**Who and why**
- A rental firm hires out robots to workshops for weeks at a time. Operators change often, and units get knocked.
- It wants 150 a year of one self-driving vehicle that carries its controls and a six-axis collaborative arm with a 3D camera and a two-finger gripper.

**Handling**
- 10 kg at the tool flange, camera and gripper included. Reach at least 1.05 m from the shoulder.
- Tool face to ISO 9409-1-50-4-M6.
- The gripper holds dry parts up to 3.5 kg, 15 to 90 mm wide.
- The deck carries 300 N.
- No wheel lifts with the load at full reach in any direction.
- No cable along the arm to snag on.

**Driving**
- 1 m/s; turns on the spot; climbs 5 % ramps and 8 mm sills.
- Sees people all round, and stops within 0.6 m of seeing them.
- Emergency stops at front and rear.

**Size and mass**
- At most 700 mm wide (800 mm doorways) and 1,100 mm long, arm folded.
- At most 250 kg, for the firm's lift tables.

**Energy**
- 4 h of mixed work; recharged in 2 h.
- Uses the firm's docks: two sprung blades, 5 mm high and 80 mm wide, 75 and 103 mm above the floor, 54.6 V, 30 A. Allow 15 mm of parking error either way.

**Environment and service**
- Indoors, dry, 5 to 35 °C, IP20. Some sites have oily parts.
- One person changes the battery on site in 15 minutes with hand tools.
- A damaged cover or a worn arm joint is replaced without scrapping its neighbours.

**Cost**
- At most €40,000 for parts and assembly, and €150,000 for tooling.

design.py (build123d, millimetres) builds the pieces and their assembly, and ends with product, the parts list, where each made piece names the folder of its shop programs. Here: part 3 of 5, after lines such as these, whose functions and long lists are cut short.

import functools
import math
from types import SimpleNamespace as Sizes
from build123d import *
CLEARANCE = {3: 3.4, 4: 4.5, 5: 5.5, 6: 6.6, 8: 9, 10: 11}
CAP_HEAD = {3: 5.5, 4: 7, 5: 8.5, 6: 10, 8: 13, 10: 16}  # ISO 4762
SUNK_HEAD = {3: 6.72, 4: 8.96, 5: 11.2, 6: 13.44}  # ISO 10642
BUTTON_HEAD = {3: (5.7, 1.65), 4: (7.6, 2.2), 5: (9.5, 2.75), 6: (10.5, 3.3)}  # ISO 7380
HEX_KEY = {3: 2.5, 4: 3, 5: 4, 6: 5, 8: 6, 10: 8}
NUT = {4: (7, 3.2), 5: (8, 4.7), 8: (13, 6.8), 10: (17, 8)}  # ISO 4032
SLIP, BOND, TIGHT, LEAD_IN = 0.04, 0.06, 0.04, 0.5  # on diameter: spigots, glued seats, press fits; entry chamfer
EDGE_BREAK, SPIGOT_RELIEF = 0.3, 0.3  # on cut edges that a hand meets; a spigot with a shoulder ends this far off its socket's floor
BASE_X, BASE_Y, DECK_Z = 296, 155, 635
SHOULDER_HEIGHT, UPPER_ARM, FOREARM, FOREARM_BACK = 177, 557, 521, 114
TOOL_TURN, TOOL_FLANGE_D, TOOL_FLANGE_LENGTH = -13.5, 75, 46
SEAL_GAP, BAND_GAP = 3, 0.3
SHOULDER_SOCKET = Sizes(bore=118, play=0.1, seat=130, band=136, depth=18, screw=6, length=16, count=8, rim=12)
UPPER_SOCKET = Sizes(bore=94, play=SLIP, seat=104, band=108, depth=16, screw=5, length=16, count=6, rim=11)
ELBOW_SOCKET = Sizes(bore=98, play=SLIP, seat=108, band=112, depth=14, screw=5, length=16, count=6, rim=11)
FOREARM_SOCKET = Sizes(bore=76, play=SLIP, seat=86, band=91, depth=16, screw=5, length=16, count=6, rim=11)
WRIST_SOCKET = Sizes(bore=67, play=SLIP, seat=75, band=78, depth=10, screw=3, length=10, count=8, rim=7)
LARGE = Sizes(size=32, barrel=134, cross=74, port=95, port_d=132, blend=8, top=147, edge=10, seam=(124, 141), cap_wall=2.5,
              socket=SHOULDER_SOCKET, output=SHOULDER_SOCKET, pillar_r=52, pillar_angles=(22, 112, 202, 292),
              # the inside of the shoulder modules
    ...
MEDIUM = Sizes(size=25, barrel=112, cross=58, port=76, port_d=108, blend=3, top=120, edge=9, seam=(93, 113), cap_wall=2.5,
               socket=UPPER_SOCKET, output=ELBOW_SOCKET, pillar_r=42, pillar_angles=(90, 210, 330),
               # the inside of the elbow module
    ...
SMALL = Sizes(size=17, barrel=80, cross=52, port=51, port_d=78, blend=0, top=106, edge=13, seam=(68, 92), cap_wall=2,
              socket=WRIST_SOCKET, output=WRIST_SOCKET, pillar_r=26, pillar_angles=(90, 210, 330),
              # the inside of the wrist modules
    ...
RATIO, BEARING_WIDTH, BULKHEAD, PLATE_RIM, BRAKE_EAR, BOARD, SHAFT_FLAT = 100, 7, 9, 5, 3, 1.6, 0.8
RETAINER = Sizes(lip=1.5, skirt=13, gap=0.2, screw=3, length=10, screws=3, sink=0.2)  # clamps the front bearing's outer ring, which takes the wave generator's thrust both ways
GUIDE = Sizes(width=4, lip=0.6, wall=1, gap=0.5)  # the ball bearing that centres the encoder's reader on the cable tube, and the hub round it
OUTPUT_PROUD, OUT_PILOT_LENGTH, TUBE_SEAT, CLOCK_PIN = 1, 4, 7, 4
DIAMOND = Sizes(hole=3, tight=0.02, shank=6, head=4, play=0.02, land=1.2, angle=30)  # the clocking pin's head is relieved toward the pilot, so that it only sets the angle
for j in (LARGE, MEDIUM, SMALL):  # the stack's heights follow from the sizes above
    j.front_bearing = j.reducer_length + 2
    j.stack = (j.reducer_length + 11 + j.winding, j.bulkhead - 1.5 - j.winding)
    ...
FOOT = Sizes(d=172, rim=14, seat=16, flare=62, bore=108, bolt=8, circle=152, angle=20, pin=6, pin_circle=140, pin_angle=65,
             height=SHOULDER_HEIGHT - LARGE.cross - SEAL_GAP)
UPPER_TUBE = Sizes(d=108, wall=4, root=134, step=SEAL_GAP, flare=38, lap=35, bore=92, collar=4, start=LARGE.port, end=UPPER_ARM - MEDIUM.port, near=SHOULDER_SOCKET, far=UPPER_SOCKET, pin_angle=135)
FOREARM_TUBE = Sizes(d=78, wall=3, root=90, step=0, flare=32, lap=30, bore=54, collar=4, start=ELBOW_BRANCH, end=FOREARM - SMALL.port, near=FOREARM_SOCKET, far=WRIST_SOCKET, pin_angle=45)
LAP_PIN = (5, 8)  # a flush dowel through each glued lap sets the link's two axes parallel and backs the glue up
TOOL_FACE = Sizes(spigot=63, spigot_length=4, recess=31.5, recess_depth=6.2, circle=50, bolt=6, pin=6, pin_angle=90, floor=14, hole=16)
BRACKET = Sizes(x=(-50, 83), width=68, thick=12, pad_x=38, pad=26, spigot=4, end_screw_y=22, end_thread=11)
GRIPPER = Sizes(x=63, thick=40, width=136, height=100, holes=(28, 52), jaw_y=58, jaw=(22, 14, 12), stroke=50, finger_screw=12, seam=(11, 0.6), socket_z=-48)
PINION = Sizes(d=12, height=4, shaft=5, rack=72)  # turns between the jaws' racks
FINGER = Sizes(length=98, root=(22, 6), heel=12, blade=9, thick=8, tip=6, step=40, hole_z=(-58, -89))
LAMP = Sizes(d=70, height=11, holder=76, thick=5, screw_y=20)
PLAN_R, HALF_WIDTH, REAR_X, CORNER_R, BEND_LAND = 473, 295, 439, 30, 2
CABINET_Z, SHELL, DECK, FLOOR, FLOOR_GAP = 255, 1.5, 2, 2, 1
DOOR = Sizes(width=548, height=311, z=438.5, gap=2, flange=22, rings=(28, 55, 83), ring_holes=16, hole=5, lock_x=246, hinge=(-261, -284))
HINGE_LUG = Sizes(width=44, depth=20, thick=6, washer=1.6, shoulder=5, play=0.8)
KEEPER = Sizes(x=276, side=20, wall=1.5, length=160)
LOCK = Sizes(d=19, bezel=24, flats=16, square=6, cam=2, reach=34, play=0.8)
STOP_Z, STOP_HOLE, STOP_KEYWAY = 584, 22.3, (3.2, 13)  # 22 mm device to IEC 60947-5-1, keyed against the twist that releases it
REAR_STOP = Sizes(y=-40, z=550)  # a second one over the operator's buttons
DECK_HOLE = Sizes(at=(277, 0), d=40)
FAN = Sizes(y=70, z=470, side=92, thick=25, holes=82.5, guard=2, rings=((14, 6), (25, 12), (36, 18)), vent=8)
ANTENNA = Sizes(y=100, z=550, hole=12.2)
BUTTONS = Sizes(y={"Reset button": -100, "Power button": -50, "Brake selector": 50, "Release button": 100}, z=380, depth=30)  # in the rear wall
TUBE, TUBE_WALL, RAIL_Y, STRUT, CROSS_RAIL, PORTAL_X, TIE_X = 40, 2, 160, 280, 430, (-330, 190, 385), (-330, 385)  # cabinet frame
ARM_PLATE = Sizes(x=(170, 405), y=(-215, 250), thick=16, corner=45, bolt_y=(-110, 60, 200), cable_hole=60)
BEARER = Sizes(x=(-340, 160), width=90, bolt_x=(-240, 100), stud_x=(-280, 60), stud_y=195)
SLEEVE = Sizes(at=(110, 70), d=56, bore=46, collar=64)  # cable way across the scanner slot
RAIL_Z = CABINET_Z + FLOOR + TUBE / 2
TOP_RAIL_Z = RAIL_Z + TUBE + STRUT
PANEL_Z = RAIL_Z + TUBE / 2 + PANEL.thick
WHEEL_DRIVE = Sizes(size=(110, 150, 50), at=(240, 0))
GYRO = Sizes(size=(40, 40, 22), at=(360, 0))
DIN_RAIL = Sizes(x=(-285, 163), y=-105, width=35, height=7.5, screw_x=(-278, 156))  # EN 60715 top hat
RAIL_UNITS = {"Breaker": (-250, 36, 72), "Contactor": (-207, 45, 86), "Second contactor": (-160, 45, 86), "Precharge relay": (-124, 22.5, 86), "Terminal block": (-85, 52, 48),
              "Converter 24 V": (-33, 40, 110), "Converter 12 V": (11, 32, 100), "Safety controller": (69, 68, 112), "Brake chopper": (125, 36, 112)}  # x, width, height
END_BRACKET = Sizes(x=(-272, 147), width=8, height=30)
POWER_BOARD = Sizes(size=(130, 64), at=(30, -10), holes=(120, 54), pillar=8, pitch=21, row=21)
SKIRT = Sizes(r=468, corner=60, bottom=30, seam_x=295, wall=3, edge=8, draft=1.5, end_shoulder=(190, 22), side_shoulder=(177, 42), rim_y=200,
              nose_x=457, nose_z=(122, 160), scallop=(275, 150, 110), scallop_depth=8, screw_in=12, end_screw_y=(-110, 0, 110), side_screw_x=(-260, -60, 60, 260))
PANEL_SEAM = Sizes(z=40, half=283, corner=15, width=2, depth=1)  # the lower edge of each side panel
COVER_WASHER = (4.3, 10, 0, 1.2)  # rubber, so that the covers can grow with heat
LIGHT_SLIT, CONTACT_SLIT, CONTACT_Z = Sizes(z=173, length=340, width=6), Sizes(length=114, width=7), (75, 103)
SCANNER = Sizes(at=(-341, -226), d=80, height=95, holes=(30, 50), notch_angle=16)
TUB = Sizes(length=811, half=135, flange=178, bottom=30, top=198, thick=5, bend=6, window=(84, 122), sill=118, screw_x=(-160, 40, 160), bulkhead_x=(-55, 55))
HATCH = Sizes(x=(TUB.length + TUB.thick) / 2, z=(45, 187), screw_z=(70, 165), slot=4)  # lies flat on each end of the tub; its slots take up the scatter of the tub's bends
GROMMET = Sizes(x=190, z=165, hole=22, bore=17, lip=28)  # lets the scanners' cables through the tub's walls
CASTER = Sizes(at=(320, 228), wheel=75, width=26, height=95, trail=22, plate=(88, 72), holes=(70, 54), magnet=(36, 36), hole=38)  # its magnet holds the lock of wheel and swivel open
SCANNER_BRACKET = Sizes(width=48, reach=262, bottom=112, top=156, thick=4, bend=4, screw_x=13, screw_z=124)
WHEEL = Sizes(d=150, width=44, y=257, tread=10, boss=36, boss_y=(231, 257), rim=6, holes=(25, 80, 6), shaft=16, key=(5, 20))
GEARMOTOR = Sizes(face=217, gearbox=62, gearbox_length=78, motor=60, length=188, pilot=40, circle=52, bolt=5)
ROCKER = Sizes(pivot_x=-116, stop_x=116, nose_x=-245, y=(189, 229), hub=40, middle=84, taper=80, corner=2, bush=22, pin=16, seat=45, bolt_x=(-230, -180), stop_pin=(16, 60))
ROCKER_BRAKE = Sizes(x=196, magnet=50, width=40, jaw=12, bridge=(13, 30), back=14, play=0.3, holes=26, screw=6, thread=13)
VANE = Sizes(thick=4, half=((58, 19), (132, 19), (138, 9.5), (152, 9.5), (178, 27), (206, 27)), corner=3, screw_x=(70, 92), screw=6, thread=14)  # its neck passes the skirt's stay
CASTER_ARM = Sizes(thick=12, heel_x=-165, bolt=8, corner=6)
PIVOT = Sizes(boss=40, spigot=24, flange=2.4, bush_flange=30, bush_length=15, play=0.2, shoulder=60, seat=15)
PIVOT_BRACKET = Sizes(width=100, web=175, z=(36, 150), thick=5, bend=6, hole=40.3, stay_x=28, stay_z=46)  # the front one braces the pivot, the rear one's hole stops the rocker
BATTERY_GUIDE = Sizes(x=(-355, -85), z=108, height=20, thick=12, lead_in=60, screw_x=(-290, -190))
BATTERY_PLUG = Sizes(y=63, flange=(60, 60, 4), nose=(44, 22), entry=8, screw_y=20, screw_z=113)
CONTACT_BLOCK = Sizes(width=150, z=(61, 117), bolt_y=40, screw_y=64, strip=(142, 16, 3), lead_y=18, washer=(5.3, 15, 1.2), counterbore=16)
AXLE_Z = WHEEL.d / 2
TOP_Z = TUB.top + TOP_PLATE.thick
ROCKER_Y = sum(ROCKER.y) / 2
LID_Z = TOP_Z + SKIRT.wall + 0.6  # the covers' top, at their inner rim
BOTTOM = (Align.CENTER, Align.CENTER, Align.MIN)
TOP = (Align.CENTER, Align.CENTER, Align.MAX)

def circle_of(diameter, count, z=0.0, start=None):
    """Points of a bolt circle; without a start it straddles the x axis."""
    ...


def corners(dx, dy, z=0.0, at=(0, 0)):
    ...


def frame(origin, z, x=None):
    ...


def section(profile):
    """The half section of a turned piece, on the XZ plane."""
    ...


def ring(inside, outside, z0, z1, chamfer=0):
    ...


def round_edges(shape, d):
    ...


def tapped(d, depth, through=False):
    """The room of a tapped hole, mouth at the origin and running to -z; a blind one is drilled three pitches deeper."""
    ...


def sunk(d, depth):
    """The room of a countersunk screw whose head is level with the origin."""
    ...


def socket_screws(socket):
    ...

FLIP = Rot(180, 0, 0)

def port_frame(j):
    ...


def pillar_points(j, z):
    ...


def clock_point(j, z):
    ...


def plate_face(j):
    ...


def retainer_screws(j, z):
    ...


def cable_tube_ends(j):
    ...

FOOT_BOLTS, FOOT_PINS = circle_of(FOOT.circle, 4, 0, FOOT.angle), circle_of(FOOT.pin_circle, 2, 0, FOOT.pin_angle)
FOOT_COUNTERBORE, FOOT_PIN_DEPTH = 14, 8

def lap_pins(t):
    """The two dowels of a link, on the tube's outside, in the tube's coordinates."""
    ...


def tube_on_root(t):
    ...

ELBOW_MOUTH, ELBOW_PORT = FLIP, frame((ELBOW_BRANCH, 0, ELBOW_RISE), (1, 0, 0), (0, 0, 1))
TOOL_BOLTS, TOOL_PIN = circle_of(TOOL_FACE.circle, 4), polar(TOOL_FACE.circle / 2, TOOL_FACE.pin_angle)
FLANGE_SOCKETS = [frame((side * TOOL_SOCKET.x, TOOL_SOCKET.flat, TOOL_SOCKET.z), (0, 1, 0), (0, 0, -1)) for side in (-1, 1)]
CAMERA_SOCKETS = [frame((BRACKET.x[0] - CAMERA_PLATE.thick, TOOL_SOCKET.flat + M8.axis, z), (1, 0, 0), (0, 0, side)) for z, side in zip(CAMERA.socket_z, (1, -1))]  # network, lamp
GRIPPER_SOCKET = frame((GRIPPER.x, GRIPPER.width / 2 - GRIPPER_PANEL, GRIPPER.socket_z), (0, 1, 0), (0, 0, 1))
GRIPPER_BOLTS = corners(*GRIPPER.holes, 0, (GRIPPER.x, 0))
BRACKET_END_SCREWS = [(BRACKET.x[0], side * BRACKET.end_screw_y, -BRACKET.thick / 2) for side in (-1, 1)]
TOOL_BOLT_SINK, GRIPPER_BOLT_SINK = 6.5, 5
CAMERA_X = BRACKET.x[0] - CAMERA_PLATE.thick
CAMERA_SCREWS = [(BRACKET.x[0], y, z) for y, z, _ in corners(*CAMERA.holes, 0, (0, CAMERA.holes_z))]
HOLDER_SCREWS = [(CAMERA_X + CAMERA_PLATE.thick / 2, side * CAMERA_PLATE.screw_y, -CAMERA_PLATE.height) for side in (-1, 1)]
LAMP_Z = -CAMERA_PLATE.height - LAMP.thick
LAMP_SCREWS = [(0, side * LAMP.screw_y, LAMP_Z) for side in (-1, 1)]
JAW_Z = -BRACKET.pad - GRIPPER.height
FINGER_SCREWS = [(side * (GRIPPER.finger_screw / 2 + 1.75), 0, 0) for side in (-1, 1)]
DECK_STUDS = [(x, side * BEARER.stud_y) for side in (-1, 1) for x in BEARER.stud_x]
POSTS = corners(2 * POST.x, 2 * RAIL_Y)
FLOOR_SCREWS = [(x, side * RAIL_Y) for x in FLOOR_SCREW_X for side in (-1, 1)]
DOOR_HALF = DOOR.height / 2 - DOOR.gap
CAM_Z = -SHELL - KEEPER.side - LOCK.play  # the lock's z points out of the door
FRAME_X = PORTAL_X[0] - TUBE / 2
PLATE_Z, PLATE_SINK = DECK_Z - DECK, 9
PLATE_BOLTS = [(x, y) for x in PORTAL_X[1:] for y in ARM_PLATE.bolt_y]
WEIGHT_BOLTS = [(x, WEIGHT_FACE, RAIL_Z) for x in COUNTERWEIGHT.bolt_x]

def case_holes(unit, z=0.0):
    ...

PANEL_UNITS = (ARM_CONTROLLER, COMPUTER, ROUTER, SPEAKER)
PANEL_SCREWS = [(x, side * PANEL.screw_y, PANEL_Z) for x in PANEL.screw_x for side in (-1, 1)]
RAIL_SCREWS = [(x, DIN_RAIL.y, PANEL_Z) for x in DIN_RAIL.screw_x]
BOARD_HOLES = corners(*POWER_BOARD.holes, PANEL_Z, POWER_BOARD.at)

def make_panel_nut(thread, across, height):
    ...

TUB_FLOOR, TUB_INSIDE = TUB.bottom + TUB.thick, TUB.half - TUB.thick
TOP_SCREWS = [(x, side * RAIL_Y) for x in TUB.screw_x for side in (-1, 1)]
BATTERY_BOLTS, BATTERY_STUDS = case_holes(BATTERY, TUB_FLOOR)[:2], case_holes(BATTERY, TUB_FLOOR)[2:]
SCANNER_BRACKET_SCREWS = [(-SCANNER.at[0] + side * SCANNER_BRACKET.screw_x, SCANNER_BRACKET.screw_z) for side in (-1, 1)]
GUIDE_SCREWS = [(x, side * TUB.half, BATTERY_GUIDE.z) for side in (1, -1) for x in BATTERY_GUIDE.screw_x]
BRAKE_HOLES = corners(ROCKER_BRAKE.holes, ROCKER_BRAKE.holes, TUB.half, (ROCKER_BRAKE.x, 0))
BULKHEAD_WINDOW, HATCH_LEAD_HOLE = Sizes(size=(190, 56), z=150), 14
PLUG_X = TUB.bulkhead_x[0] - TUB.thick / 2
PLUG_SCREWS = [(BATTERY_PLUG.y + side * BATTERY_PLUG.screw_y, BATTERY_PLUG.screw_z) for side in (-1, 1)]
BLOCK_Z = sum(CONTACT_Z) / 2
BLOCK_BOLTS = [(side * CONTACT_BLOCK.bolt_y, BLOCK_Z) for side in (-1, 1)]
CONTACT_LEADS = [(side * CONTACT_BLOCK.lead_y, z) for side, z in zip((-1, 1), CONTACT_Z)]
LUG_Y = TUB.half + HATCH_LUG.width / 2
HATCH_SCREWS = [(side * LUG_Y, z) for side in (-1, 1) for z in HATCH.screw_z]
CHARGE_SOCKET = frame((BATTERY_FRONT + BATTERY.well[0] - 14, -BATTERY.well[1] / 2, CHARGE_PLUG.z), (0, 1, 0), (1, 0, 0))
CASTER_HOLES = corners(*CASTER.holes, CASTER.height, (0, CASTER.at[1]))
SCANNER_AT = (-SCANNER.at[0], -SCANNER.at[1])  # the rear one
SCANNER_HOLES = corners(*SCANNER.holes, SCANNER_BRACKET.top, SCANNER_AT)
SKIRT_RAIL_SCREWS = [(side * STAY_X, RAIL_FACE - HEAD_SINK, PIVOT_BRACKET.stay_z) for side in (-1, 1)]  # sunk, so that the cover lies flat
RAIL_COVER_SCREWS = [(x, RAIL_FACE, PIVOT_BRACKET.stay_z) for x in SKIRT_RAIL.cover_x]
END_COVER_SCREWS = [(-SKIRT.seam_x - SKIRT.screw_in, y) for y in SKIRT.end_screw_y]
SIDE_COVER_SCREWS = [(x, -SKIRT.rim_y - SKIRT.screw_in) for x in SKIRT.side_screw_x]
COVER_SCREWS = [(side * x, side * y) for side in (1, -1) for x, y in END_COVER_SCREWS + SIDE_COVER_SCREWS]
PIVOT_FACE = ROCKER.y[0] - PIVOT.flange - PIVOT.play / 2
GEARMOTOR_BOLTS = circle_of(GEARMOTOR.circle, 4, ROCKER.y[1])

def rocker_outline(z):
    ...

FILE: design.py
def make_rocker():
    r = ROCKER
    with BuildPart() as rocker:
        extrude(rocker_outline(r.y[0]), r.y[1] - r.y[0], dir=(0, 0, 1))
        chamfer(rocker.edges().filter_by(Plane.XY), EDGE_BREAK)
        with Locations((0, 0, GEARMOTOR.face)):
            Box(2 * r.seat, 2 * r.middle, r.y[1], align=TOP, mode=Mode.SUBTRACT)
        with Locations((0, 0, r.y[1])):
            Hole(GEARMOTOR.pilot / 2)
        with Locations(*GEARMOTOR_BOLTS):
            Hole(CLEARANCE[GEARMOTOR.bolt] / 2)
        with Locations((r.pivot_x, 0, r.y[1])):
            Hole(r.bush / 2)
        with Locations((r.stop_x, 0, r.y[1])):
            Hole(r.stop_pin[0] / 2)
        seat = rocker.faces().filter_by(Plane.XY).group_by(Axis.Z)[-2][0]
        chamfer([*round_edges(rocker, GEARMOTOR.pilot), *(rim for rim in seat.outer_wire().edges() if abs(rim.center().Y) > r.hub / 2)], EDGE_BREAK)
        with Locations(*[frame((x, 0, ROCKER_Y), (0, 1, 0)) for x in r.bolt_x]):
            Hole(CLEARANCE[CASTER_ARM.bolt] / 2)
        with Locations(*[Pos(x, 0, r.y[0]) * FLIP for x in VANE.screw_x]):
            add(tapped(VANE.screw, VANE.thread), mode=Mode.SUBTRACT)
    return rocker.part


VANE_FACE = ROCKER.y[0] - VANE.thick


def make_rocker_vane():
    """Lies on the rocker's inner face, located by the stop pin."""
    with BuildPart() as vane:
        with BuildSketch(Plane.XY.offset(VANE_FACE)) as face:
            Polygon(*VANE.half[::-1], *[(x, -y) for x, y in VANE.half], align=None)
            fillet(face.vertices(), VANE.corner)
            for points, d in ((VANE.screw_x, CLEARANCE[VANE.screw]), ([ROCKER.stop_x], ROCKER.stop_pin[0])):
                with Locations(*[(x, 0) for x in points]):
                    Circle(d / 2, mode=Mode.SUBTRACT)
        extrude(amount=VANE.thick)
    return vane.part


def make_rocker_brake():
    """Drawn released and in the middle of its float; its foot stands on the tub's wall, and its jaws centre themselves on the vane."""
    b, inner, outer = ROCKER_BRAKE, VANE_FACE - ROCKER_BRAKE.play, ROCKER.y[0] + ROCKER_BRAKE.play
    with BuildPart() as caliper:
        with Locations((b.x, 0, TUB.half)):
            Cylinder(b.magnet / 2, inner - TUB.half, align=BOTTOM)
        with BuildSketch(Plane.XZ):
            Polygon(*[(b.x + x, z) for x, z in ((b.bridge[0], inner - b.jaw), (b.bridge[1], inner - b.jaw), (b.bridge[1], outer + b.jaw), (-b.back, outer + b.jaw), (-b.back, outer), (b.bridge[0], outer))], align=None)
        extrude(amount=b.width / 2, both=True)
        with Locations(*BRAKE_HOLES):
            Cylinder(b.screw / 2, b.thread, align=BOTTOM, mode=Mode.SUBTRACT)
    return caliper.part


ARM_BOLTS = [(x, ROCKER_Y) for x in ROCKER.bolt_x]
ARM_THREADS = [(p, CASTER_ARM.bolt) for p in ARM_BOLTS] + [((x - CASTER.at[0], y), 6) for x, y, _ in CASTER_HOLES]


def make_caster_arm():
    """Lies on the right rocker's nose; turned over, it serves the left. z = 0 is the middle of its thickness."""
    a, (length, width) = CASTER_ARM, CASTER.plate
    front, back, outer = -CASTER.at[0] - length / 2 - 1, length / 2 - CASTER.at[0], CASTER.at[1] + width / 2 + 1
    with BuildPart() as arm:
        with BuildSketch() as face:
            Polygon((front, ROCKER.y[0]), (a.heel_x, ROCKER.y[0]), (a.heel_x, ROCKER.y[1]), (back, outer), (front, outer), align=None)
            fillet(face.vertices(), a.corner)
            for point, d in [*ARM_THREADS, ((-CASTER.at[0], CASTER.at[1]), CASTER.hole)]:
                with Locations(point):
                    Circle(d / 2, mode=Mode.SUBTRACT)
        extrude(amount=a.thick / 2, both=True)
    return arm.part


WHEEL_SIDES = (WHEEL.y - WHEEL.width / 2, WHEEL.y + WHEEL.width / 2)
HUB_D, KEYWAY_TO, KEY_FLOOR = WHEEL.d - 2 * WHEEL.tread, WHEEL.shaft / 2 + 2.3, WHEEL.shaft / 2 - 3  # DIN 6885, 5 x 5


def hub_profile():
    (inner, outer), (z0, z1) = WHEEL_SIDES, WHEEL.boss_y
    return [(WHEEL.shaft, z0, LEAD_IN), (WHEEL.boss, z0, LEAD_IN), (WHEEL.boss, inner), (HUB_D, inner), (HUB_D, outer), (HUB_D - 2 * WHEEL.rim, outer, 1), (HUB_D - 2 * WHEEL.rim, z1), (WHEEL.shaft, z1, LEAD_IN)]


def make_wheel_hub():
    with BuildPart() as hub:
        revolve(section(hub_profile()), Axis.Z)
        with Locations(*circle_of(WHEEL.holes[1], WHEEL.holes[2], WHEEL.boss_y[1])):
            Hole(WHEEL.holes[0] / 2)
        with Locations((0, 0, WHEEL.boss_y[0])):
            Box(KEYWAY_TO, WHEEL.key[0], WHEEL.width, align=(Align.MIN, Align.CENTER, Align.MIN), mode=Mode.SUBTRACT)
    return hub.part


def tyre_profile():
    inner, outer = WHEEL_SIDES
    return [(HUB_D, inner), (WHEEL.d, inner, 3), (WHEEL.d, outer, 3), (HUB_D, outer)]


def make_tyre():
    with BuildPart() as tyre:
        revolve(section(tyre_profile()), Axis.Z)
    return tyre.part


def make_key():
    with BuildPart() as key:
        with BuildSketch(Plane.YZ.offset(KEY_FLOOR)):
            with Locations((0, sum(WHEEL.boss_y) / 2)):
                SlotOverall(WHEEL.key[1], WHEEL.key[0], rotation=90)
        extrude(amount=WHEEL.key[0])
    return key.part


def make_gearmotor():
    g, back = GEARMOTOR, GEARMOTOR.face - GEARMOTOR.gearbox_length
    with BuildPart() as case:
        revolve(section([(0, back), (g.gearbox, back, 1), (g.gearbox, g.face), (g.pilot - 0.03, g.face), (g.pilot - 0.03, g.face + 5, LEAD_IN), (20.05, g.face + 5), (20.05, g.face - 20),
                         (30.1, g.face - 20), (30.1, g.face - 30.1), (0, g.face - 30.1)]), Axis.Z)
        with BuildSketch(Plane.XY.offset(back)) as motor:
            Rectangle(g.motor, g.motor)
            chamfer(motor.vertices(), 7)
        extrude(amount=g.gearbox_length - g.length)
        with Locations(*[(x, y, g.face) for x, y, _ in GEARMOTOR_BOLTS]):
            Hole(g.bolt / 2, 11)
    return case.part


SHAFT_END = WHEEL.boss_y[1] - 0.5


def make_gearmotor_shaft():
    face = GEARMOTOR.face
    with BuildPart() as shaft:
        revolve(section([(0, face - 30), (30, face - 30), (30, face - 20.1), (20, face - 20.1), (20, WHEEL.boss_y[0]), (WHEEL.shaft - 0.02, WHEEL.boss_y[0]), (WHEEL.shaft - 0.02, SHAFT_END, LEAD_IN),
                         (6, SHAFT_END), (6, SHAFT_END - 16), (0, SHAFT_END - 16)]), Axis.Z)
        add(make_key(), mode=Mode.SUBTRACT)
    return shaft.part


# ---------------------------------------------------------------- caster: origin on the floor under its swivel
def make_caster_plate():
    z = CASTER.height
    with BuildPart() as plate:
        with BuildSketch(Plane.XY.offset(z)):
            RectangleRounded(*CASTER.plate, 8)
            with GridLocations(*CASTER.holes, 2, 2):
                Circle(CLEARANCE[6] / 2, mode=Mode.SUBTRACT)
        extrude(amount=-4)
        revolve(section([(0, z - 4), (0, z - 20), (30, z - 20), (30, z - 17.05), (14, z - 17.05), (14, z - 8), (52, z - 8), (52, z - 4)]), Axis.Z)
        revolve(section([(0, z), (CASTER.magnet[0], z), (CASTER.magnet[0], z + CASTER.magnet[1], 1), (0, z + CASTER.magnet[1])]), Axis.Z)
    return plate.part


CASTER_AXLE = frame((CASTER.trail, 0, CASTER.wheel / 2), (0, 1, 0), (1, 0, 0))


def make_caster_fork():
    c, z = CASTER, CASTER.height
    with BuildPart() as fork:
        revolve(section(ring(14.05, 56, z - 17, z - 8)), Axis.Z)
        for side in (-1, 1):
            with BuildSketch(Plane.XZ.offset(side * (c.width / 2 + 3.5))):
                Polygon((-20, z - 15), (-20, z - 24), (c.trail - 8, c.wheel / 2 - 9), (c.trail + 10, c.wheel / 2 - 9), (c.trail + 10, c.wheel / 2 + 6), (20, z - 15), align=None)
            extrude(amount=1.4, both=True)
        with Locations(CASTER_AXLE):
            Cylinder(5, c.width + 14)
    return fork.part


def make_caster_wheel():
    half = CASTER.width / 2
    with BuildPart() as wheel:
        revolve(section([(10.05, -half - 2), (22, -half - 2), (22, -half), (CASTER.wheel, -half, 3), (CASTER.wheel, half, 3), (22, half), (22, half + 2), (10.05, half + 2)]), Axis.Z)
    return wheel.part


# ---------------------------------------------------------------- charging contacts
BLOCK_X = (SKIRT.wall + 1 + CONTACT_BLOCK.strip[2] - SKIRT.nose_x, -HATCH.x - TUB.thick / 2)
BLOCK_GRIP, CONTACT_LEAD_HOLE = 13, 12
LEAD_BUSH = [(9, -TUB.thick), (HATCH_LEAD_HOLE + 0.4, -TUB.thick, 0.5), (HATCH_LEAD_HOLE + 0.4, 0), (19, 0), (19, 2, 1), (9, 2)]
STRIP_SCREWS = [(side * CONTACT_BLOCK.screw_y, z) for z in CONTACT_Z for side in (-1, 1)]


def make_contact_block():
    b, thick = CONTACT_BLOCK, BLOCK_X[1] - BLOCK_X[0]
    with BuildPart() as block:
        with Locations((BLOCK_X[0], 0, BLOCK_Z)):
            Box(thick, b.width, b.z[1] - b.z[0], align=(Align.MIN, Align.CENTER, Align.CENTER))
        with Locations(*[frame((BLOCK_X[0], y, z), (-1, 0, 0)) for y, z in BLOCK_BOLTS]):
            CounterBoreHole(CLEARANCE[5] / 2, b.counterbore / 2, thick - BLOCK_GRIP)
        with Locations(*[frame((BLOCK_X[0], y, z), (-1, 0, 0)) for y, z in CONTACT_LEADS]):
            Hole(CONTACT_LEAD_HOLE / 2)
        with Locations(*[frame((BLOCK_X[0], y, z), (-1, 0, 0)) for y, z in STRIP_SCREWS]):
            add(tapped(4, 12), mode=Mode.SUBTRACT)
    return block.part


def make_contact_strip():
    length, width, thick = CONTACT_BLOCK.strip
    with BuildPart() as strip:
        Box(length, width, thick, align=BOTTOM)
        with Locations(*[(side * CONTACT_BLOCK.screw_y, 0, thick + 0.5) for side in (-1, 1)]):
            add(sunk(4, thick + 1), mode=Mode.SUBTRACT)
    return strip.part


# ---------------------------------------------------------------- skirt
DRAFT = math.tan(math.radians(SKIRT.draft))


def slid(a, b, inset):
    """The line from a to b, moved by inset to its left."""
    left = Vector(a[1] - b[1], b[0] - a[0]).normalized() * inset
    return Axis(Vector(*a) + left, Vector(*b) - Vector(*a))


def inset_path(points, inset):
    """An open polyline's corners, moved by inset to its left."""
    lines = [slid(a, b, inset) for a, b in zip(points, points[1:])]
    last = lines[-1].position + Vector(*points[-1]) - Vector(*points[-2])
    return [(p.X, p.Y) for p in (lines[0].position, *(a.intersect(b) for a, b in zip(lines, lines[1:])), last)]


def end_cover_skin(inset, beyond):
    """The front cover's outside, or with its wall as inset the forming tool; it runs on past its trimmed edges by beyond."""
    s, low, high, back = SKIRT, SKIRT.bottom - beyond, LID_Z + 10, -SKIRT.seam_x + beyond
    with BuildPart() as skin:
        with BuildSketch(Plane.XY.offset(low)) as face:
            Circle(s.r - inset)
            Polygon(*[(x, side * (HALF_WIDTH - inset + (x + s.seam_x) * DRAFT)) for x, side in ((back, -1), (back, 1), (-s.r - 1, 1), (-s.r - 1, -1))], align=None, mode=Mode.INTERSECT)
            fillet([v for v in face.vertices() if v.X < back - 1 and abs(v.Y) > 1], s.corner - inset)
        extrude(amount=high - low)
        for (z, lean), edge in ((s.end_shoulder, s.r), (s.side_shoulder, HALF_WIDTH)):
            rise = LID_Z - z
            a, b = inset_path([(edge + lean, z - rise), (edge - 2 * lean, z + 2 * rise)], inset)
            if edge == s.r:
                revolve(section([(2 * a[0], a[1]), (2 * a[0], b[1]), (2 * b[0], b[1])]), Axis.Z, mode=Mode.SUBTRACT)
                continue
            for side in (-1, 1):
                with BuildSketch(Plane.YZ.offset(-s.seam_x)) as wedge:
                    Polygon((side * a[0], a[1]), (side * a[0], b[1]), (side * b[0], b[1]), align=None)
                extrude(wedge.sketch, 2 * s.seam_x, dir=(1, side * DRAFT, 0), both=True, mode=Mode.SUBTRACT)
        split(bisect_by=Plane((-s.seam_x, 0, LID_Z - inset), z_dir=(-DRAFT, 0, 1)), keep=Keep.BOTTOM)
        fillet([e for e in skin.edges() if e.bounding_box().min.Z > s.side_shoulder[0] - s.edge and e.bounding_box().min.X < back - 1], s.edge - inset)
        with BuildSketch(Plane.XZ):  # the flat for the charging dock
            nose = inset_path([(-s.r - 1, s.nose_z[1]), (-s.nose_x, s.nose_z[0]), (-s.nose_x, low - 1)], inset)
            Polygon(*nose, (-s.r - 10, low - 1), (-s.r - 10, nose[0][1]), align=None)
        extrude(amount=HALF_WIDTH, both=True, mode=Mode.SUBTRACT)
    return skin.part


SCANNER_HOLE = SCANNER.d + 3


def make_end_cover(slits):
    with BuildPart() as cover:
        add(end_cover_skin(0, 0))
        add(end_cover_skin(SKIRT.wall, 5), mode=Mode.SUBTRACT)
        with BuildSketch(Plane.XY.offset(LID_Z)):  # the scanner's hole opens under the cabinet, so that the cover draws off
            with Locations(Location((*SCANNER.at, 0), (0, 0, SCANNER.notch_angle)) * Pos(SCANNER_HOLE / 2, 0)):
                SlotCenterToCenter(SCANNER_HOLE, SCANNER_HOLE)
        extrude(amount=-30, mode=Mode.SUBTRACT)
        with Locations(*[(x, y, LID_Z) for x, y in END_COVER_SCREWS]):
            Hole(CLEARANCE[5] / 2, 10)
        if slits:
            with BuildSketch(Plane.YZ.offset(-SKIRT.r - 1)):
                with Locations((0, LIGHT_SLIT.z)):
                    SlotOverall(LIGHT_SLIT.length, LIGHT_SLIT.width)
                with Locations(*[(0, z) for z in CONTACT_Z]):
                    SlotOverall(CONTACT_SLIT.length, CONTACT_SLIT.width)
            extrude(amount=50, mode=Mode.SUBTRACT)
    return cover.part


def side_cover_skin(inset, beyond):
    s, half = SKIRT, SKIRT.seam_x - 0.6 + beyond
    (edge, lean), (reach, crown, low), deep = s.side_shoulder, s.scallop, s.scallop_depth
    with BuildPart() as skin:
        with BuildSketch(Plane.YZ) as face:
            path = inset_path([(beyond - s.rim_y, LID_Z + beyond * DRAFT), (lean - HALF_WIDTH, LID_Z - (HALF_WIDTH - lean - s.rim_y) * DRAFT), (-HALF_WIDTH, edge), (-HALF_WIDTH, s.bottom - beyond)], inset)
            Polygon(*path, (path[0][0], path[-1][1]), align=None)
            fillet([v for v in face.vertices() if v.X < -s.rim_y - 1 and v.Y > edge - 10], s.edge - inset)
        extrude(amount=half, both=True)
        # The scallop: under an arched brow, its floor runs out toward the bottom
        radius = (reach ** 2 + (crown - low) ** 2) / (2 * (crown - low))
        brow = inset * math.sqrt(2)
        with BuildPart(mode=Mode.SUBTRACT):
            with Locations(frame((0, -HALF_WIDTH - 1, crown - radius), (0, 1, 0), (1, 0, 0))):
                Cone(radius + deep / 2 + 1 + brow, radius - deep * 2 + brow, 2.5 * deep + 1, align=BOTTOM)
            slope = Vector(0, low - crown, deep).normalized()
            split(bisect_by=Plane(Vector(0, -HALF_WIDTH, low) - slope * inset, z_dir=slope), keep=Keep.TOP)
    return skin.part


def make_side_cover():
    p = PANEL_SEAM
    with BuildPart() as cover:
        add(side_cover_skin(0, 0))
        add(side_cover_skin(SKIRT.wall, 5), mode=Mode.SUBTRACT)
        with BuildSketch(Plane.XZ.offset(HALF_WIDTH)):  # its rounded corners run out into the seams at the cover's ends
            with Locations((0, p.z + 2 * p.corner)):
                for side, mode in ((1, Mode.ADD), (-1, Mode.SUBTRACT)):
                    RectangleRounded(2 * (p.half + p.corner) + side * p.width, 4 * p.corner + side * p.width, p.corner + side * p.width / 2, mode=mode)
                Rectangle(4 * p.half, 4 * p.corner, align=(Align.CENTER, Align.MIN), mode=Mode.SUBTRACT)
        extrude(amount=-p.depth, mode=Mode.SUBTRACT)
        with Locations(*[frame((x, -HALF_WIDTH, z), (0, -1, 0)) for x, _, z in RAIL_COVER_SCREWS]):
            Hole(CLEARANCE[5] / 2, 10)
        with Locations(*[(x, y, LID_Z) for x, y in SIDE_COVER_SCREWS]):
            Hole(CLEARANCE[5] / 2, 10)
    return cover.part


def make_light_strip():
    r, span = SKIRT.r - SKIRT.wall, math.degrees(math.asin((LIGHT_SLIT.length / 2 + 12) / SKIRT.r))
    with BuildPart() as strip:
        with BuildSketch(Plane.XZ.rotated((0, 0, 180 - span))):
            with Locations((r - 2.55, LIGHT_SLIT.z)):
                Rectangle(5, 14)
        revolve(axis=Axis.Z, revolution_arc=2 * span)
    return strip.part


def make_light_clip():
    """Hooks over the light strip's upper edge, its curved foot stuck to the cover; turned over, it serves the lower edge. z = 0 is the strip's middle."""
    r, span = SKIRT.r - SKIRT.wall - 0.05, math.degrees(math.asin(LIGHT_SLIT.length / 2 / SKIRT.r))
    with BuildPart() as clip:
        with BuildSketch(Plane.XZ.rotated((0, 0, 180 - span))):
            Polygon((r, 11), (r - 1.5, 11), (r - 1.5, 8), (r - 6.05, 8), (r - 6.05, 6.5), (r - 5.05, 6.5), (r - 5.05, 7), (r, 7), align=None)
        revolve(axis=Axis.Z, revolution_arc=2 * span)
    return clip.part


# ================================================================ standard parts
def hex_socket(d, top, depth):
    with BuildSketch(Plane.XY.offset(top - depth)) as key:
        RegularPolygon(d / 2, 6, major_radius=False)
    return key.sketch


@functools.cache
def make_screw(kind, d, length):
    shank = [(0, -length), (d, -length, min(0.12 * d, 0.6))]
    if kind == "ISO4762":
        head, top, key = [(d, 0), (CAP_HEAD[d], 0), (CAP_HEAD[d], d, 0.1 * d)], d, HEX_KEY[d]
    elif kind == "ISO10642":
        head, top, key = [(d, (d - SUNK_HEAD[d]) / 2), (SUNK_HEAD[d], 0)], 0, HEX_KEY[d] * 0.8
    elif kind == "TAPPING":
        shank, top, key = [(0, -length), (0.2 * d, -length), (d, 0.8 * d - length)], 0.83 * d, 0.6 * d
        head = [(d, 0), (1.9 * d, 0), (1.9 * d, 0.45 * d), (1.27 * d, top)]
    else:
        across, top = BUTTON_HEAD[d]
        head, key = [(d, 0), (across, 0), (across, top * 0.15), (across * 0.5, top, 0, -across * 0.6)], HEX_KEY[d] * 0.8
    with BuildPart() as screw:
        revolve(section([*shank, *head, (0, top)]), Axis.Z)
        extrude(hex_socket(key, top, 0.35 * d), d, mode=Mode.SUBTRACT)
    return screw.part


def make_shoulder_screw(d, length, thread, thread_length, head, height):
    """ISO 7379; z = 0 is the shoulder's end."""
    with BuildPart() as screw:
        revolve(section([(0, -thread_length), (thread, -thread_length, LEAD_IN), (thread, 0), (d - 0.03, 0), (d - 0.03, length), (head, length), (head, length + height, LEAD_IN), (0, length + height)]), Axis.Z)
        extrude(hex_socket(d / 2, length + height, height / 2), height, mode=Mode.SUBTRACT)
    return screw.part


def make_nut(d, locking=False):
    across, height = NUT[d]
    with BuildPart() as nut:
        add(make_panel_nut(d, across, height))
        if locking:
            revolve(section(ring(d, across - 0.8, height, height + 2.4)), Axis.Z)
    return nut.part


def make_pin(d, length):
    with BuildPart() as pin:
        revolve(section(ring(0, d, 0, length, d / 10)), Axis.Z)
    return pin.part


# ================================================================ where every copy stands
X, Y, Z, BACK_X, BACK_Y, DOWN = (1, 0, 0), (0, 1, 0), (0, 0, 1), (-1, 0, 0), (0, -1, 0), (0, 0, -1)
SHOULDER_Z = DECK_Z + SHOULDER_HEIGHT
ELBOW_Z = SHOULDER_Z + UPPER_ARM
UPPER_Y = BASE_Y - LARGE.port - SEAL_GAP - LARGE.cross
WRIST_STEP = SMALL.cross + SEAL_GAP + SMALL.port
WRIST_X, FOREARM_Y = BASE_X - FOREARM, UPPER_Y + FOREARM_BACK

# name, module, its place, the turn of its output as drawn, range, degrees a second, peak N m
# No hard stop ends a range: the controller does, and keeps the arm off itself and the cabinet
JOINTS = [Sizes(name=n, module=j, at=at, turn=turn, range=span, speed=speed, peak=peak) for n, j, at, turn, span, speed, peak in [
    ("base", LARGE, frame((BASE_X, BASE_Y, SHOULDER_Z - LARGE.cross), Z, BACK_Y), 0, (-360, 360), 120, 330),
    ("shoulder", LARGE, frame((BASE_X, UPPER_Y + LARGE.cross, SHOULDER_Z), BACK_Y, Z), 0, (-360, 360), 120, 330),
    ("elbow", MEDIUM, frame((BASE_X, UPPER_Y + MEDIUM.cross, ELBOW_Z), BACK_Y, DOWN), 90, (-90 - 165, -90 + 165), 180, 150),
    ("wrist 1", SMALL, frame((WRIST_X, FOREARM_Y - SMALL.cross, ELBOW_Z), Y, X), 0, (-360, 360), 180, 55),
    ("wrist 2", SMALL, frame((WRIST_X - SMALL.cross, FOREARM_Y - WRIST_STEP, ELBOW_Z), X, Y), 0, (-360, 360), 180, 55),
    ("wrist 3", SMALL, frame((WRIST_X - WRIST_STEP, FOREARM_Y - WRIST_STEP, ELBOW_Z - SMALL.cross), Z, X), TOOL_TURN, (-360, 360), 180, 55)]]
HERE = Location()
FOOT_AT = Pos(BASE_X, BASE_Y, DECK_Z)
ELBOW_AT = frame((BASE_X, UPPER_Y + MEDIUM.cross + SEAL_GAP, ELBOW_Z), Y, BACK_X)
TOOL_AT = JOINTS[5].at * Location((0, 0, -SEAL_GAP - TOOL_FLANGE_LENGTH), (0, 0, TOOL_TURN))
PORTS = [k.at * port_frame(k.module) for k in JOINTS]
SHOULDER_SOCKETS = [FOOT_AT * Pos(0, 0, FOOT.height), PORTS[0], PORTS[1]]
ELBOW_SOCKETS = [(PORTS[2], UPPER_SOCKET), (ELBOW_AT * ELBOW_MOUTH, ELBOW_SOCKET), (ELBOW_AT * ELBOW_PORT, FOREARM_SOCKET)]
WRIST_SOCKETS = [*PORTS[3:], TOOL_AT * Pos(0, 0, TOOL_FLANGE_LENGTH)]
TUBES_AT = [PORTS[1] * tube_on_root(UPPER_TUBE), ELBOW_AT * ELBOW_PORT * tube_on_root(FOREARM_TUBE)]
DRIVES = [frame((0, 0, AXLE_Z), way, X) for way in (Y, BACK_Y)]  # right and left, as the vehicle faces -x
CASTERS = [Pos(x, y, 0) for x, y, _ in corners(2 * CASTER.at[0], 2 * CASTER.at[1])]
SIDES = [HERE, Rot(0, 0, 180)]
CASTER_BRACKETS = [side * Pos(x, 0, 0) for side, x in zip(SIDES, (CASTER.at[0], -CASTER.at[0]))]
PIVOT_BRACKETS = [side * Pos(x, 0, 0) for side in SIDES for x in (ROCKER.pivot_x, ROCKER.stop_x)]
HANDED = [HERE, FLIP]  # a flat piece on the right, and turned over on the left
LOCK_AT = frame((DOOR.lock_x, -HALF_WIDTH, DOOR.z), BACK_Y, X)
STOPS = {"stop button": frame((-PLAN_R, 0, STOP_Z), BACK_X, Z), "rear stop button": frame((REAR_X, REAR_STOP.y, REAR_STOP.z), X, Z)}
HINGES = [frame((*DOOR.hinge, DOOR.z + side * (DOOR_HALF + HINGE_LUG.washer) + HINGE_LUG.play * (side > 0)), (0, 0, -side), (-side, 0, 0)) for side in (-1, 1)]
ANTENNAS = [frame((REAR_X, side * ANTENNA.y, ANTENNA.z), X) for side in (-1, 1)]
BUTTONS_AT = {name: frame((REAR_X, y, BUTTONS.z), X, Y) for name, y in BUTTONS.y.items()}
FANS = [frame((REAR_X - SHELL, side * FAN.y, FAN.z), BACK_X, Y) for side in (-1, 1)]
JAWS = [TOOL_AT * Location((GRIPPER.x, side * GRIPPER.jaw_y, JAW_Z), (0, 0, 90 - side * 90)) for side in (-1, 1)]
PINION_AT, JAW_FEED = TOOL_AT * Pos(GRIPPER.x, 0, JAW_Z), math.radians(PINION.d / 2)  # mm a degree
FINGERS = [jaw * Pos(0, 0, -GRIPPER.jaw[2] / 2) for jaw in JAWS]
STRIPS = [frame((BLOCK_X[0], 0, z), BACK_X, Y) for z in CONTACT_Z]
BLOCK_SEATS = [frame((BLOCK_X[1] - BLOCK_GRIP, y, z), BACK_X) for y, z in BLOCK_BOLTS]
INSIDE_NUT = Pos(0, 0, -SHELL) * FLIP


def up(points, dz=0.0):
    """Screws that stand upright at these points."""
    return [Pos(p[0], p[1], (p[2] if len(p) > 2 else 0) + dz) for p in points]


def under(points, dz=0.0):
    return [at * FLIP for at in up(points, dz)]


def on(frames, spots):
    return [at * spot for at in frames for spot in spots]


def module_spots(j):
    """Each piece of a joint module in the module's coordinates, on its three bodies: housing, rotor and output."""
    bearings = [Pos(0, 0, z) for z in (j.front_bearing, j.rear_bearing)]
    guide, wrist = [Pos(0, 0, j.guide_hub + GUIDE.lip)], j is SMALL
    whole = lambda *names: {name: [HERE] for name in names}
    mouths = [Pos(0, 0, -OUTPUT_PROUD - j.web) * FLIP, *[Pos(0, 0, cable_tube_ends(j)[1])] * (not wrist)]
    return dict(
        housing={**whole("Housing", "Cap", "Bearing plate", "Bearing retainer", "Stator", "Output bearing outer ring", "Circular spline", "Brake", "Encoder reader", *["Slip ring rotor"] * wrist),
                 "Rotor bearing outer ring": bearings, "Guide bearing outer ring": guide, "Wave washer": [Pos(0, 0, j.rear_bearing + BEARING_WIDTH)], "Drive board": [Pos(0, 0, j.board_z)],
                 "Retainer screw": under(retainer_screws(j, plate_face(j) + RETAINER.sink)),
                 "Reducer bolt": under(circle_of(j.bolt_circle, j.bolts, j.bolt_seat)), "Brake pillar": up(pillar_points(j, j.floor + BRAKE_EAR)),
                 "Board pillar": up(pillar_points(j, j.reader + BOARD)), "Cap pillar": up(pillar_points(j, j.board_z + BOARD)), "Cap screw": up(pillar_points(j, j.boss + 2))},
        rotor={**whole("Rotor shaft", "Magnet ring", "Wave generator", "Shaft seal", "Brake disc", "Motor encoder ring"), "Rotor bearing inner ring": bearings},
        output={**whole("Output flange", "Cable tube", "Output bearing inner ring", "Flexspline", "Output encoder ring", "Seal", *["Slip ring case"] * wrist), "Guide bearing inner ring": guide,
                "Output bolt": under(circle_of(j.out_circle, j.out_bolts, -OUTPUT_PROUD - j.web)), "Clocking pin": [Pos(clock_point(j, -OUTPUT_PROUD - DIAMOND.shank))], "Shaft grommet": mouths})


AT = {}  # piece: the places of its copies
for k in JOINTS:
    k.copies, k.bodies = {}, {}
    for side, spots in module_spots(k.module).items():
        for part, local in spots.items():
            piece = f"Base {part.lower()}" if k.name == "base" and part in ("Brake", "Brake disc") else f"{part} {k.module.size}"  # the base's brake is weaker
            places = AT.setdefault(piece, [])
            k.copies[part] = [f"{piece}-{len(places) + n + 1}" for n in range(len(local))]
            k.bodies.setdefault(side, []).extend(k.copies[part])
            places += on([k.at * Rot(0, 0, k.turn * (side == "output"))], local)

LID_SCREW_Z = LID_Z - (SKIRT.screw_in + COVER_WASHER[1] / 2) * DRAFT
PLATE_BOLT_Z, BEARER_BOLTS = PLATE_Z - PLATE_SINK, [(x, side * RAIL_Y) for side in (-1, 1) for x in BEARER.bolt_x]
AT.update({
    # vehicle
    "Tub": [HERE], "Bulkhead": [Pos(x, 0, 0) for x in TUB.bulkhead_x], "Caster bracket": CASTER_BRACKETS, "Pivot boss": on(DRIVES, [Pos(ROCKER.pivot_x, 0, 0)]),
    "Caster plate": CASTERS, "Caster fork": CASTERS, "Caster wheel": on(CASTERS, [CASTER_AXLE]), "Caster bolt": on(CASTERS, under(corners(*CASTER.holes, CASTER.height - 4))),
    "Rocker": DRIVES, "Bush": on(DRIVES, [Pos(ROCKER.pivot_x, 0, ROCKER.y[0]) * FLIP, Pos(ROCKER.pivot_x, 0, ROCKER.y[1])]), "Pivot screw": on(DRIVES, [Pos(ROCKER.pivot_x, 0, PIVOT_FACE - PIVOT.seat)]),
    "Gear motor": DRIVES, "Gear motor shaft": DRIVES, "Gear motor bolt": on(DRIVES, up(GEARMOTOR_BOLTS)), "Key": DRIVES, "Wheel hub": DRIVES, "Tyre": DRIVES,
    "Wheel washer": on(DRIVES, [Pos(0, 0, WHEEL.boss_y[1])]), "Wheel screw": on(DRIVES, [Pos(0, 0, WHEEL.boss_y[1] + 3)]),
    "Pivot bracket": PIVOT_BRACKETS, "Stop pin": on(DRIVES, [Pos(ROCKER.stop_x, 0, ROCKER.y[1] - ROCKER.stop_pin[1])]),
    "Rocker vane": DRIVES, "Vane screw": on(DRIVES, under([(x, 0) for x in VANE.screw_x], VANE_FACE)), "Rocker brake": DRIVES, "Rocker brake screw": on(DRIVES, under(BRAKE_HOLES, -TUB.thick)),
    "Caster arm": on([Pos(0, 0, CASTER.height + CASTER_ARM.thick / 2)], HANDED), "Caster arm bolt": under([(x, side * y) for side in (1, -1) for x, y in ARM_BOLTS], AXLE_Z - ROCKER.hub / 2),
    "Skirt stay": on(SIDES, [frame((x, PIVOT_BRACKET.web, z), Y, X) for x, _, z in SKIRT_RAIL_SCREWS]), "Skirt rail": SIDES,
    "Skirt rail screw": on(SIDES, [frame(p, Y) for p in SKIRT_RAIL_SCREWS]), "Charge plug": [CHARGE_SOCKET],
    "Battery guide": on([Pos(0, 0, BATTERY_GUIDE.z)], on(HANDED, [Pos(0, TUB_INSIDE - BATTERY_GUIDE.thick / 2, 0)])), "Guide screw": [frame(p, (0, p[1], 0)) for p in GUIDE_SCREWS],
    "Hatch": on(SIDES, [Pos(-HATCH.x, 0, 0)]), "Hatch screw": on(SIDES, [frame((-HATCH.x - TUB.thick / 2, y, z), BACK_X) for y, z in HATCH_SCREWS]),
    "Hatch lug": on(SIDES, [Pos(-TUB.length / 2, side * LUG_Y, 0) for side in (1, -1)]),
    "Battery plug": [HERE], "Plug screw": [frame((PLUG_X - BATTERY_PLUG.flange[2], y, z), BACK_X) for y, z in PLUG_SCREWS],
    "Battery": [HERE], "Battery bolt": up(BATTERY_BOLTS, 3), "Battery stud": up(BATTERY_STUDS), "Wheel drive": [Pos(0, 0, TUB_FLOOR)], "Gyroscope": [Pos(0, 0, TUB_FLOOR)],
    "Tub unit screw": up(case_holes(WHEEL_DRIVE) + case_holes(GYRO), TUB_FLOOR + 3),
    "Contact block": [HERE], "Block washer": BLOCK_SEATS, "Block bolt": on(BLOCK_SEATS, [Pos(0, 0, CONTACT_BLOCK.washer[2])]), "Contact strip": STRIPS,
    "Lead bush": [frame((BLOCK_X[1] + TUB.thick, y, z), X) for y, z in CONTACT_LEADS],
    "Strip screw": [frame((BLOCK_X[0] - CONTACT_BLOCK.strip[2] - 0.5, y, z), BACK_X) for y, z in STRIP_SCREWS],
    "Scanner bracket": SIDES, "Scanner": on(SIDES, [Pos(*SCANNER_AT, SCANNER_BRACKET.top)]), "Scanner screw": on(SIDES, under(SCANNER_HOLES, -SCANNER_BRACKET.thick)),
    "Scanner bracket screw": on(SIDES, [frame((x, TUB.half + SCANNER_BRACKET.thick, z), Y) for x, z in SCANNER_BRACKET_SCREWS]),
    "Wall grommet": [frame((GROMMET.x, side * TUB.half, GROMMET.z), (0, side, 0)) for side in (-1, 1)], "Top plate": [HERE], "Top plate screw": up(TOP_SCREWS, TOP_Z),
    "Post": up(POSTS), "Post bolt": under(POSTS, TUB.top - TUB.thick), "Cable sleeve": up([SLEEVE.at]),
    "Front cover": [HERE], "Rear cover": SIDES[1:], "Side cover": SIDES, "Light strip": [HERE],
    "Light clip": on([Pos(0, 0, LIGHT_SLIT.z)], HANDED),
    "Cover washer": up(COVER_SCREWS, LID_SCREW_Z) + on(SIDES, [frame((x, HALF_WIDTH, z), Y) for x, _, z in RAIL_COVER_SCREWS]),
    "Cover screw": up(COVER_SCREWS, LID_SCREW_Z + COVER_WASHER[3]) + on(SIDES, [frame((x, HALF_WIDTH + COVER_WASHER[3], z), Y) for x, _, z in RAIL_COVER_SCREWS]),
    # cabinet
    "Counterweight": [HERE], "Counterweight bolt": [frame((x, y + TUBE_WALL, z), Y) for x, y, z in WEIGHT_BOLTS], "Floor screw": under(FLOOR_SCREWS, CABINET_Z),
    "Floor": [HERE], "Base rail": [Pos(FRAME_X, side * RAIL_Y, RAIL_Z) for side in (-1, 1)], "Top rail": [Pos(FRAME_X + TUBE, side * RAIL_Y, TOP_RAIL_Z) for side in (-1, 1)],
    "Strut": [Location((x, -STRUT / 2, RAIL_Z), (0, 0, 90)) for x in TIE_X] + [Location((x, side * RAIL_Y, RAIL_Z + TUBE / 2), (0, -90, 0)) for x in PORTAL_X for side in (-1, 1)],
    "Portal rail": [Location((x, -CROSS_RAIL / 2, TOP_RAIL_Z), (0, 0, 90)) for x in PORTAL_X], "Frame nut": up(POSTS, RAIL_Z + TUBE / 2),
    "Arm plate": [HERE], "Deck bearer": [Pos(0, side * RAIL_Y, PLATE_Z) for side in (-1, 1)], "Plate bolt": up(PLATE_BOLTS + BEARER_BOLTS, PLATE_BOLT_Z),
    "Plate nut": under(PLATE_BOLTS + BEARER_BOLTS, TOP_RAIL_Z - TUBE / 2), "Rail spacer": up(POSTS, RAIL_Z + TUBE / 2) + up(PLATE_BOLTS + BEARER_BOLTS, TOP_RAIL_Z + TUBE / 2),
    "Electrical plate": [HERE], "Panel screw": up(PANEL_SCREWS), **{name: [Pos(0, 0, PANEL_Z)] for name in ("Arm controller", "Computer", "Router", "Speaker")},
    "Unit screw": up([p for unit in PANEL_UNITS for p in case_holes(unit, PANEL_Z + 3)]) + up(RAIL_SCREWS, 1), "Mounting rail": [Pos(0, DIN_RAIL.y, PANEL_Z)],
    **{name: [Pos(x, DIN_RAIL.y, PANEL_Z + DIN_RAIL.height)] for name, (x, _, _) in RAIL_UNITS.items()},
    "End bracket": up([(x, DIN_RAIL.y) for x in END_BRACKET.x], PANEL_Z + DIN_RAIL.height),
    "Power board pillar": up(BOARD_HOLES), "Power board": [Pos(*POWER_BOARD.at, PANEL_Z + POWER_BOARD.pillar)], "Power board screw": up(BOARD_HOLES, POWER_BOARD.pillar + BOARD),
    "Shell": [HERE], "Deck": [HERE], "Deck stud": under(DECK_STUDS, DECK_Z), "Deck nut": under(DECK_STUDS, PLATE_Z - ARM_PLATE.thick), "Deck bush": up([DECK_HOLE.at], DECK_Z),
    "Door": [HERE], "Hinge lug": HINGES, "Hinge washer": HINGES, "Hinge screw": HINGES,
    "Door keeper": [Location((KEEPER.x, SHELL - HALF_WIDTH + KEEPER.side / 2, DOOR.z - KEEPER.length / 2), (0, -90, 0))],
    "Lock body": [LOCK_AT], "Lock plug": [LOCK_AT], "Lock nut": [LOCK_AT * INSIDE_NUT], "Lock cam": [LOCK_AT], "Cam screw": [LOCK_AT * Pos(0, 0, CAM_Z - LOCK.cam) * FLIP],
    "Stop button body": list(STOPS.values()), "Stop button head": list(STOPS.values()), **{name: [at] for name, at in BUTTONS_AT.items()},
    "Button nut": on([STOPS["stop button"] * Pos(0, 0, -0.2), *BUTTONS_AT.values(), STOPS["rear stop button"]], [INSIDE_NUT]),
    "Antenna": ANTENNAS, "Antenna nut": on(ANTENNAS, [INSIDE_NUT]), "Fan": FANS, "Fan screw": on(FANS, under(corners(FAN.holes, FAN.holes, -SHELL))),
    "Fan guard": FANS, "Guard screw": on(FANS, up(corners(FAN.holes, FAN.holes, FAN.thick + FAN.guard))),
    # arm
    "Foot": [FOOT_AT], "Foot bolt": on([FOOT_AT], up(FOOT_BOLTS, FOOT.seat)), "Foot pin": on([FOOT_AT], up(FOOT_PINS, FOOT_PIN_DEPTH - 1 - 20)),
    "Upper arm root": [PORTS[1]], "Upper arm tube": [TUBES_AT[0]], "Upper arm plug": [PORTS[2]], "Elbow": [ELBOW_AT],
    "Forearm root": [ELBOW_AT * ELBOW_PORT], "Forearm tube": [TUBES_AT[1]], "Forearm plug": [PORTS[3]],
    "Lap pin": [at * pin * Pos(0, 0, -LAP_PIN[1]) for at, t in zip(TUBES_AT, (UPPER_TUBE, FOREARM_TUBE)) for pin in lap_pins(t)],
    "Shoulder socket screw": on(SHOULDER_SOCKETS, socket_screws(SHOULDER_SOCKET)), "Elbow socket screw": [at * screw for at, socket in ELBOW_SOCKETS for screw in socket_screws(socket)],
    "Wrist socket screw": on(WRIST_SOCKETS, socket_screws(WRIST_SOCKET)),
    "Shoulder band": SHOULDER_SOCKETS[:2], "Upper arm root band": SHOULDER_SOCKETS[2:], "Upper arm band": [ELBOW_SOCKETS[0][0]], "Elbow band": [ELBOW_SOCKETS[1][0]],
    "Forearm root band": [ELBOW_SOCKETS[2][0]], "Wrist band": WRIST_SOCKETS[:3],
    # tooling
    **{name: [TOOL_AT] for name in ("Tool flange", "Tool bracket", "Camera plate", "Camera", "Camera window", "Lamp holder", "Gripper")},
    "Tool pin": [TOOL_AT * Pos(TOOL_PIN) * Pos(0, 0, TOOL_FACE.recess_depth - 0.7 - 12)], "Tool bolt": on([TOOL_AT], under(TOOL_BOLTS, TOOL_BOLT_SINK - BRACKET.thick)),
    "Camera plate bolt": on([TOOL_AT], [frame((CAMERA_X + 5.2, y, z), BACK_X) for _, y, z in BRACKET_END_SCREWS]),
    "Tool socket": [TOOL_AT * FLANGE_SOCKETS[0]], "Tool plug": on([TOOL_AT], [FLANGE_SOCKETS[0], CAMERA_SOCKETS[0]]), "Lamp plug": [TOOL_AT * CAMERA_SOCKETS[1]],
    "Gripper socket": [TOOL_AT * FLANGE_SOCKETS[1]], "Gripper plug": on([TOOL_AT], [FLANGE_SOCKETS[1], GRIPPER_SOCKET]),
    "Camera screw": on([TOOL_AT], [frame((x - 4.2, y, z), X) for x, y, z in CAMERA_SCREWS]), "Holder screw": on([TOOL_AT], under(HOLDER_SCREWS, -LAMP.thick)),
    "Lamp": [TOOL_AT * Pos(0, 0, LAMP_Z)], "Lamp screw": on([TOOL_AT], under(LAMP_SCREWS, 4 - LAMP.height)), "Gripper bolt": on([TOOL_AT], up(GRIPPER_BOLTS, -GRIPPER_BOLT_SINK)),
    "Gripper pinion": [PINION_AT], "Jaw": JAWS, "Finger": FINGERS, "Finger screw": on(FINGERS, under(FINGER_SCREWS, -FINGER.root[1])),
})


def placed(name, piece):
    return [at * piece for at in AT[name]]


def every(*pieces):
    """The names of all copies of these pieces."""
    return [f"{piece}-{n + 1}" for piece in pieces for n in range(len(AT[piece]))]


def share(index, parts, *pieces):
    """The copies of these pieces that belong to one of several like places."""
    return [name for piece in pieces for name in every(piece)[index * len(AT[piece]) // parts:(index + 1) * len(AT[piece]) // parts]]


def place_of(copy):
    piece, _, number = copy.rpartition("-")
    return AT[piece][int(number) - 1]


def point(at, p=(0, 0, 0)):
    return [round(v, 2) for v in (at * Pos(*p)).position]


def way(at, v=Z):
    return [round(c, 4) for c in (at * Pos(*v)).position - at.position]
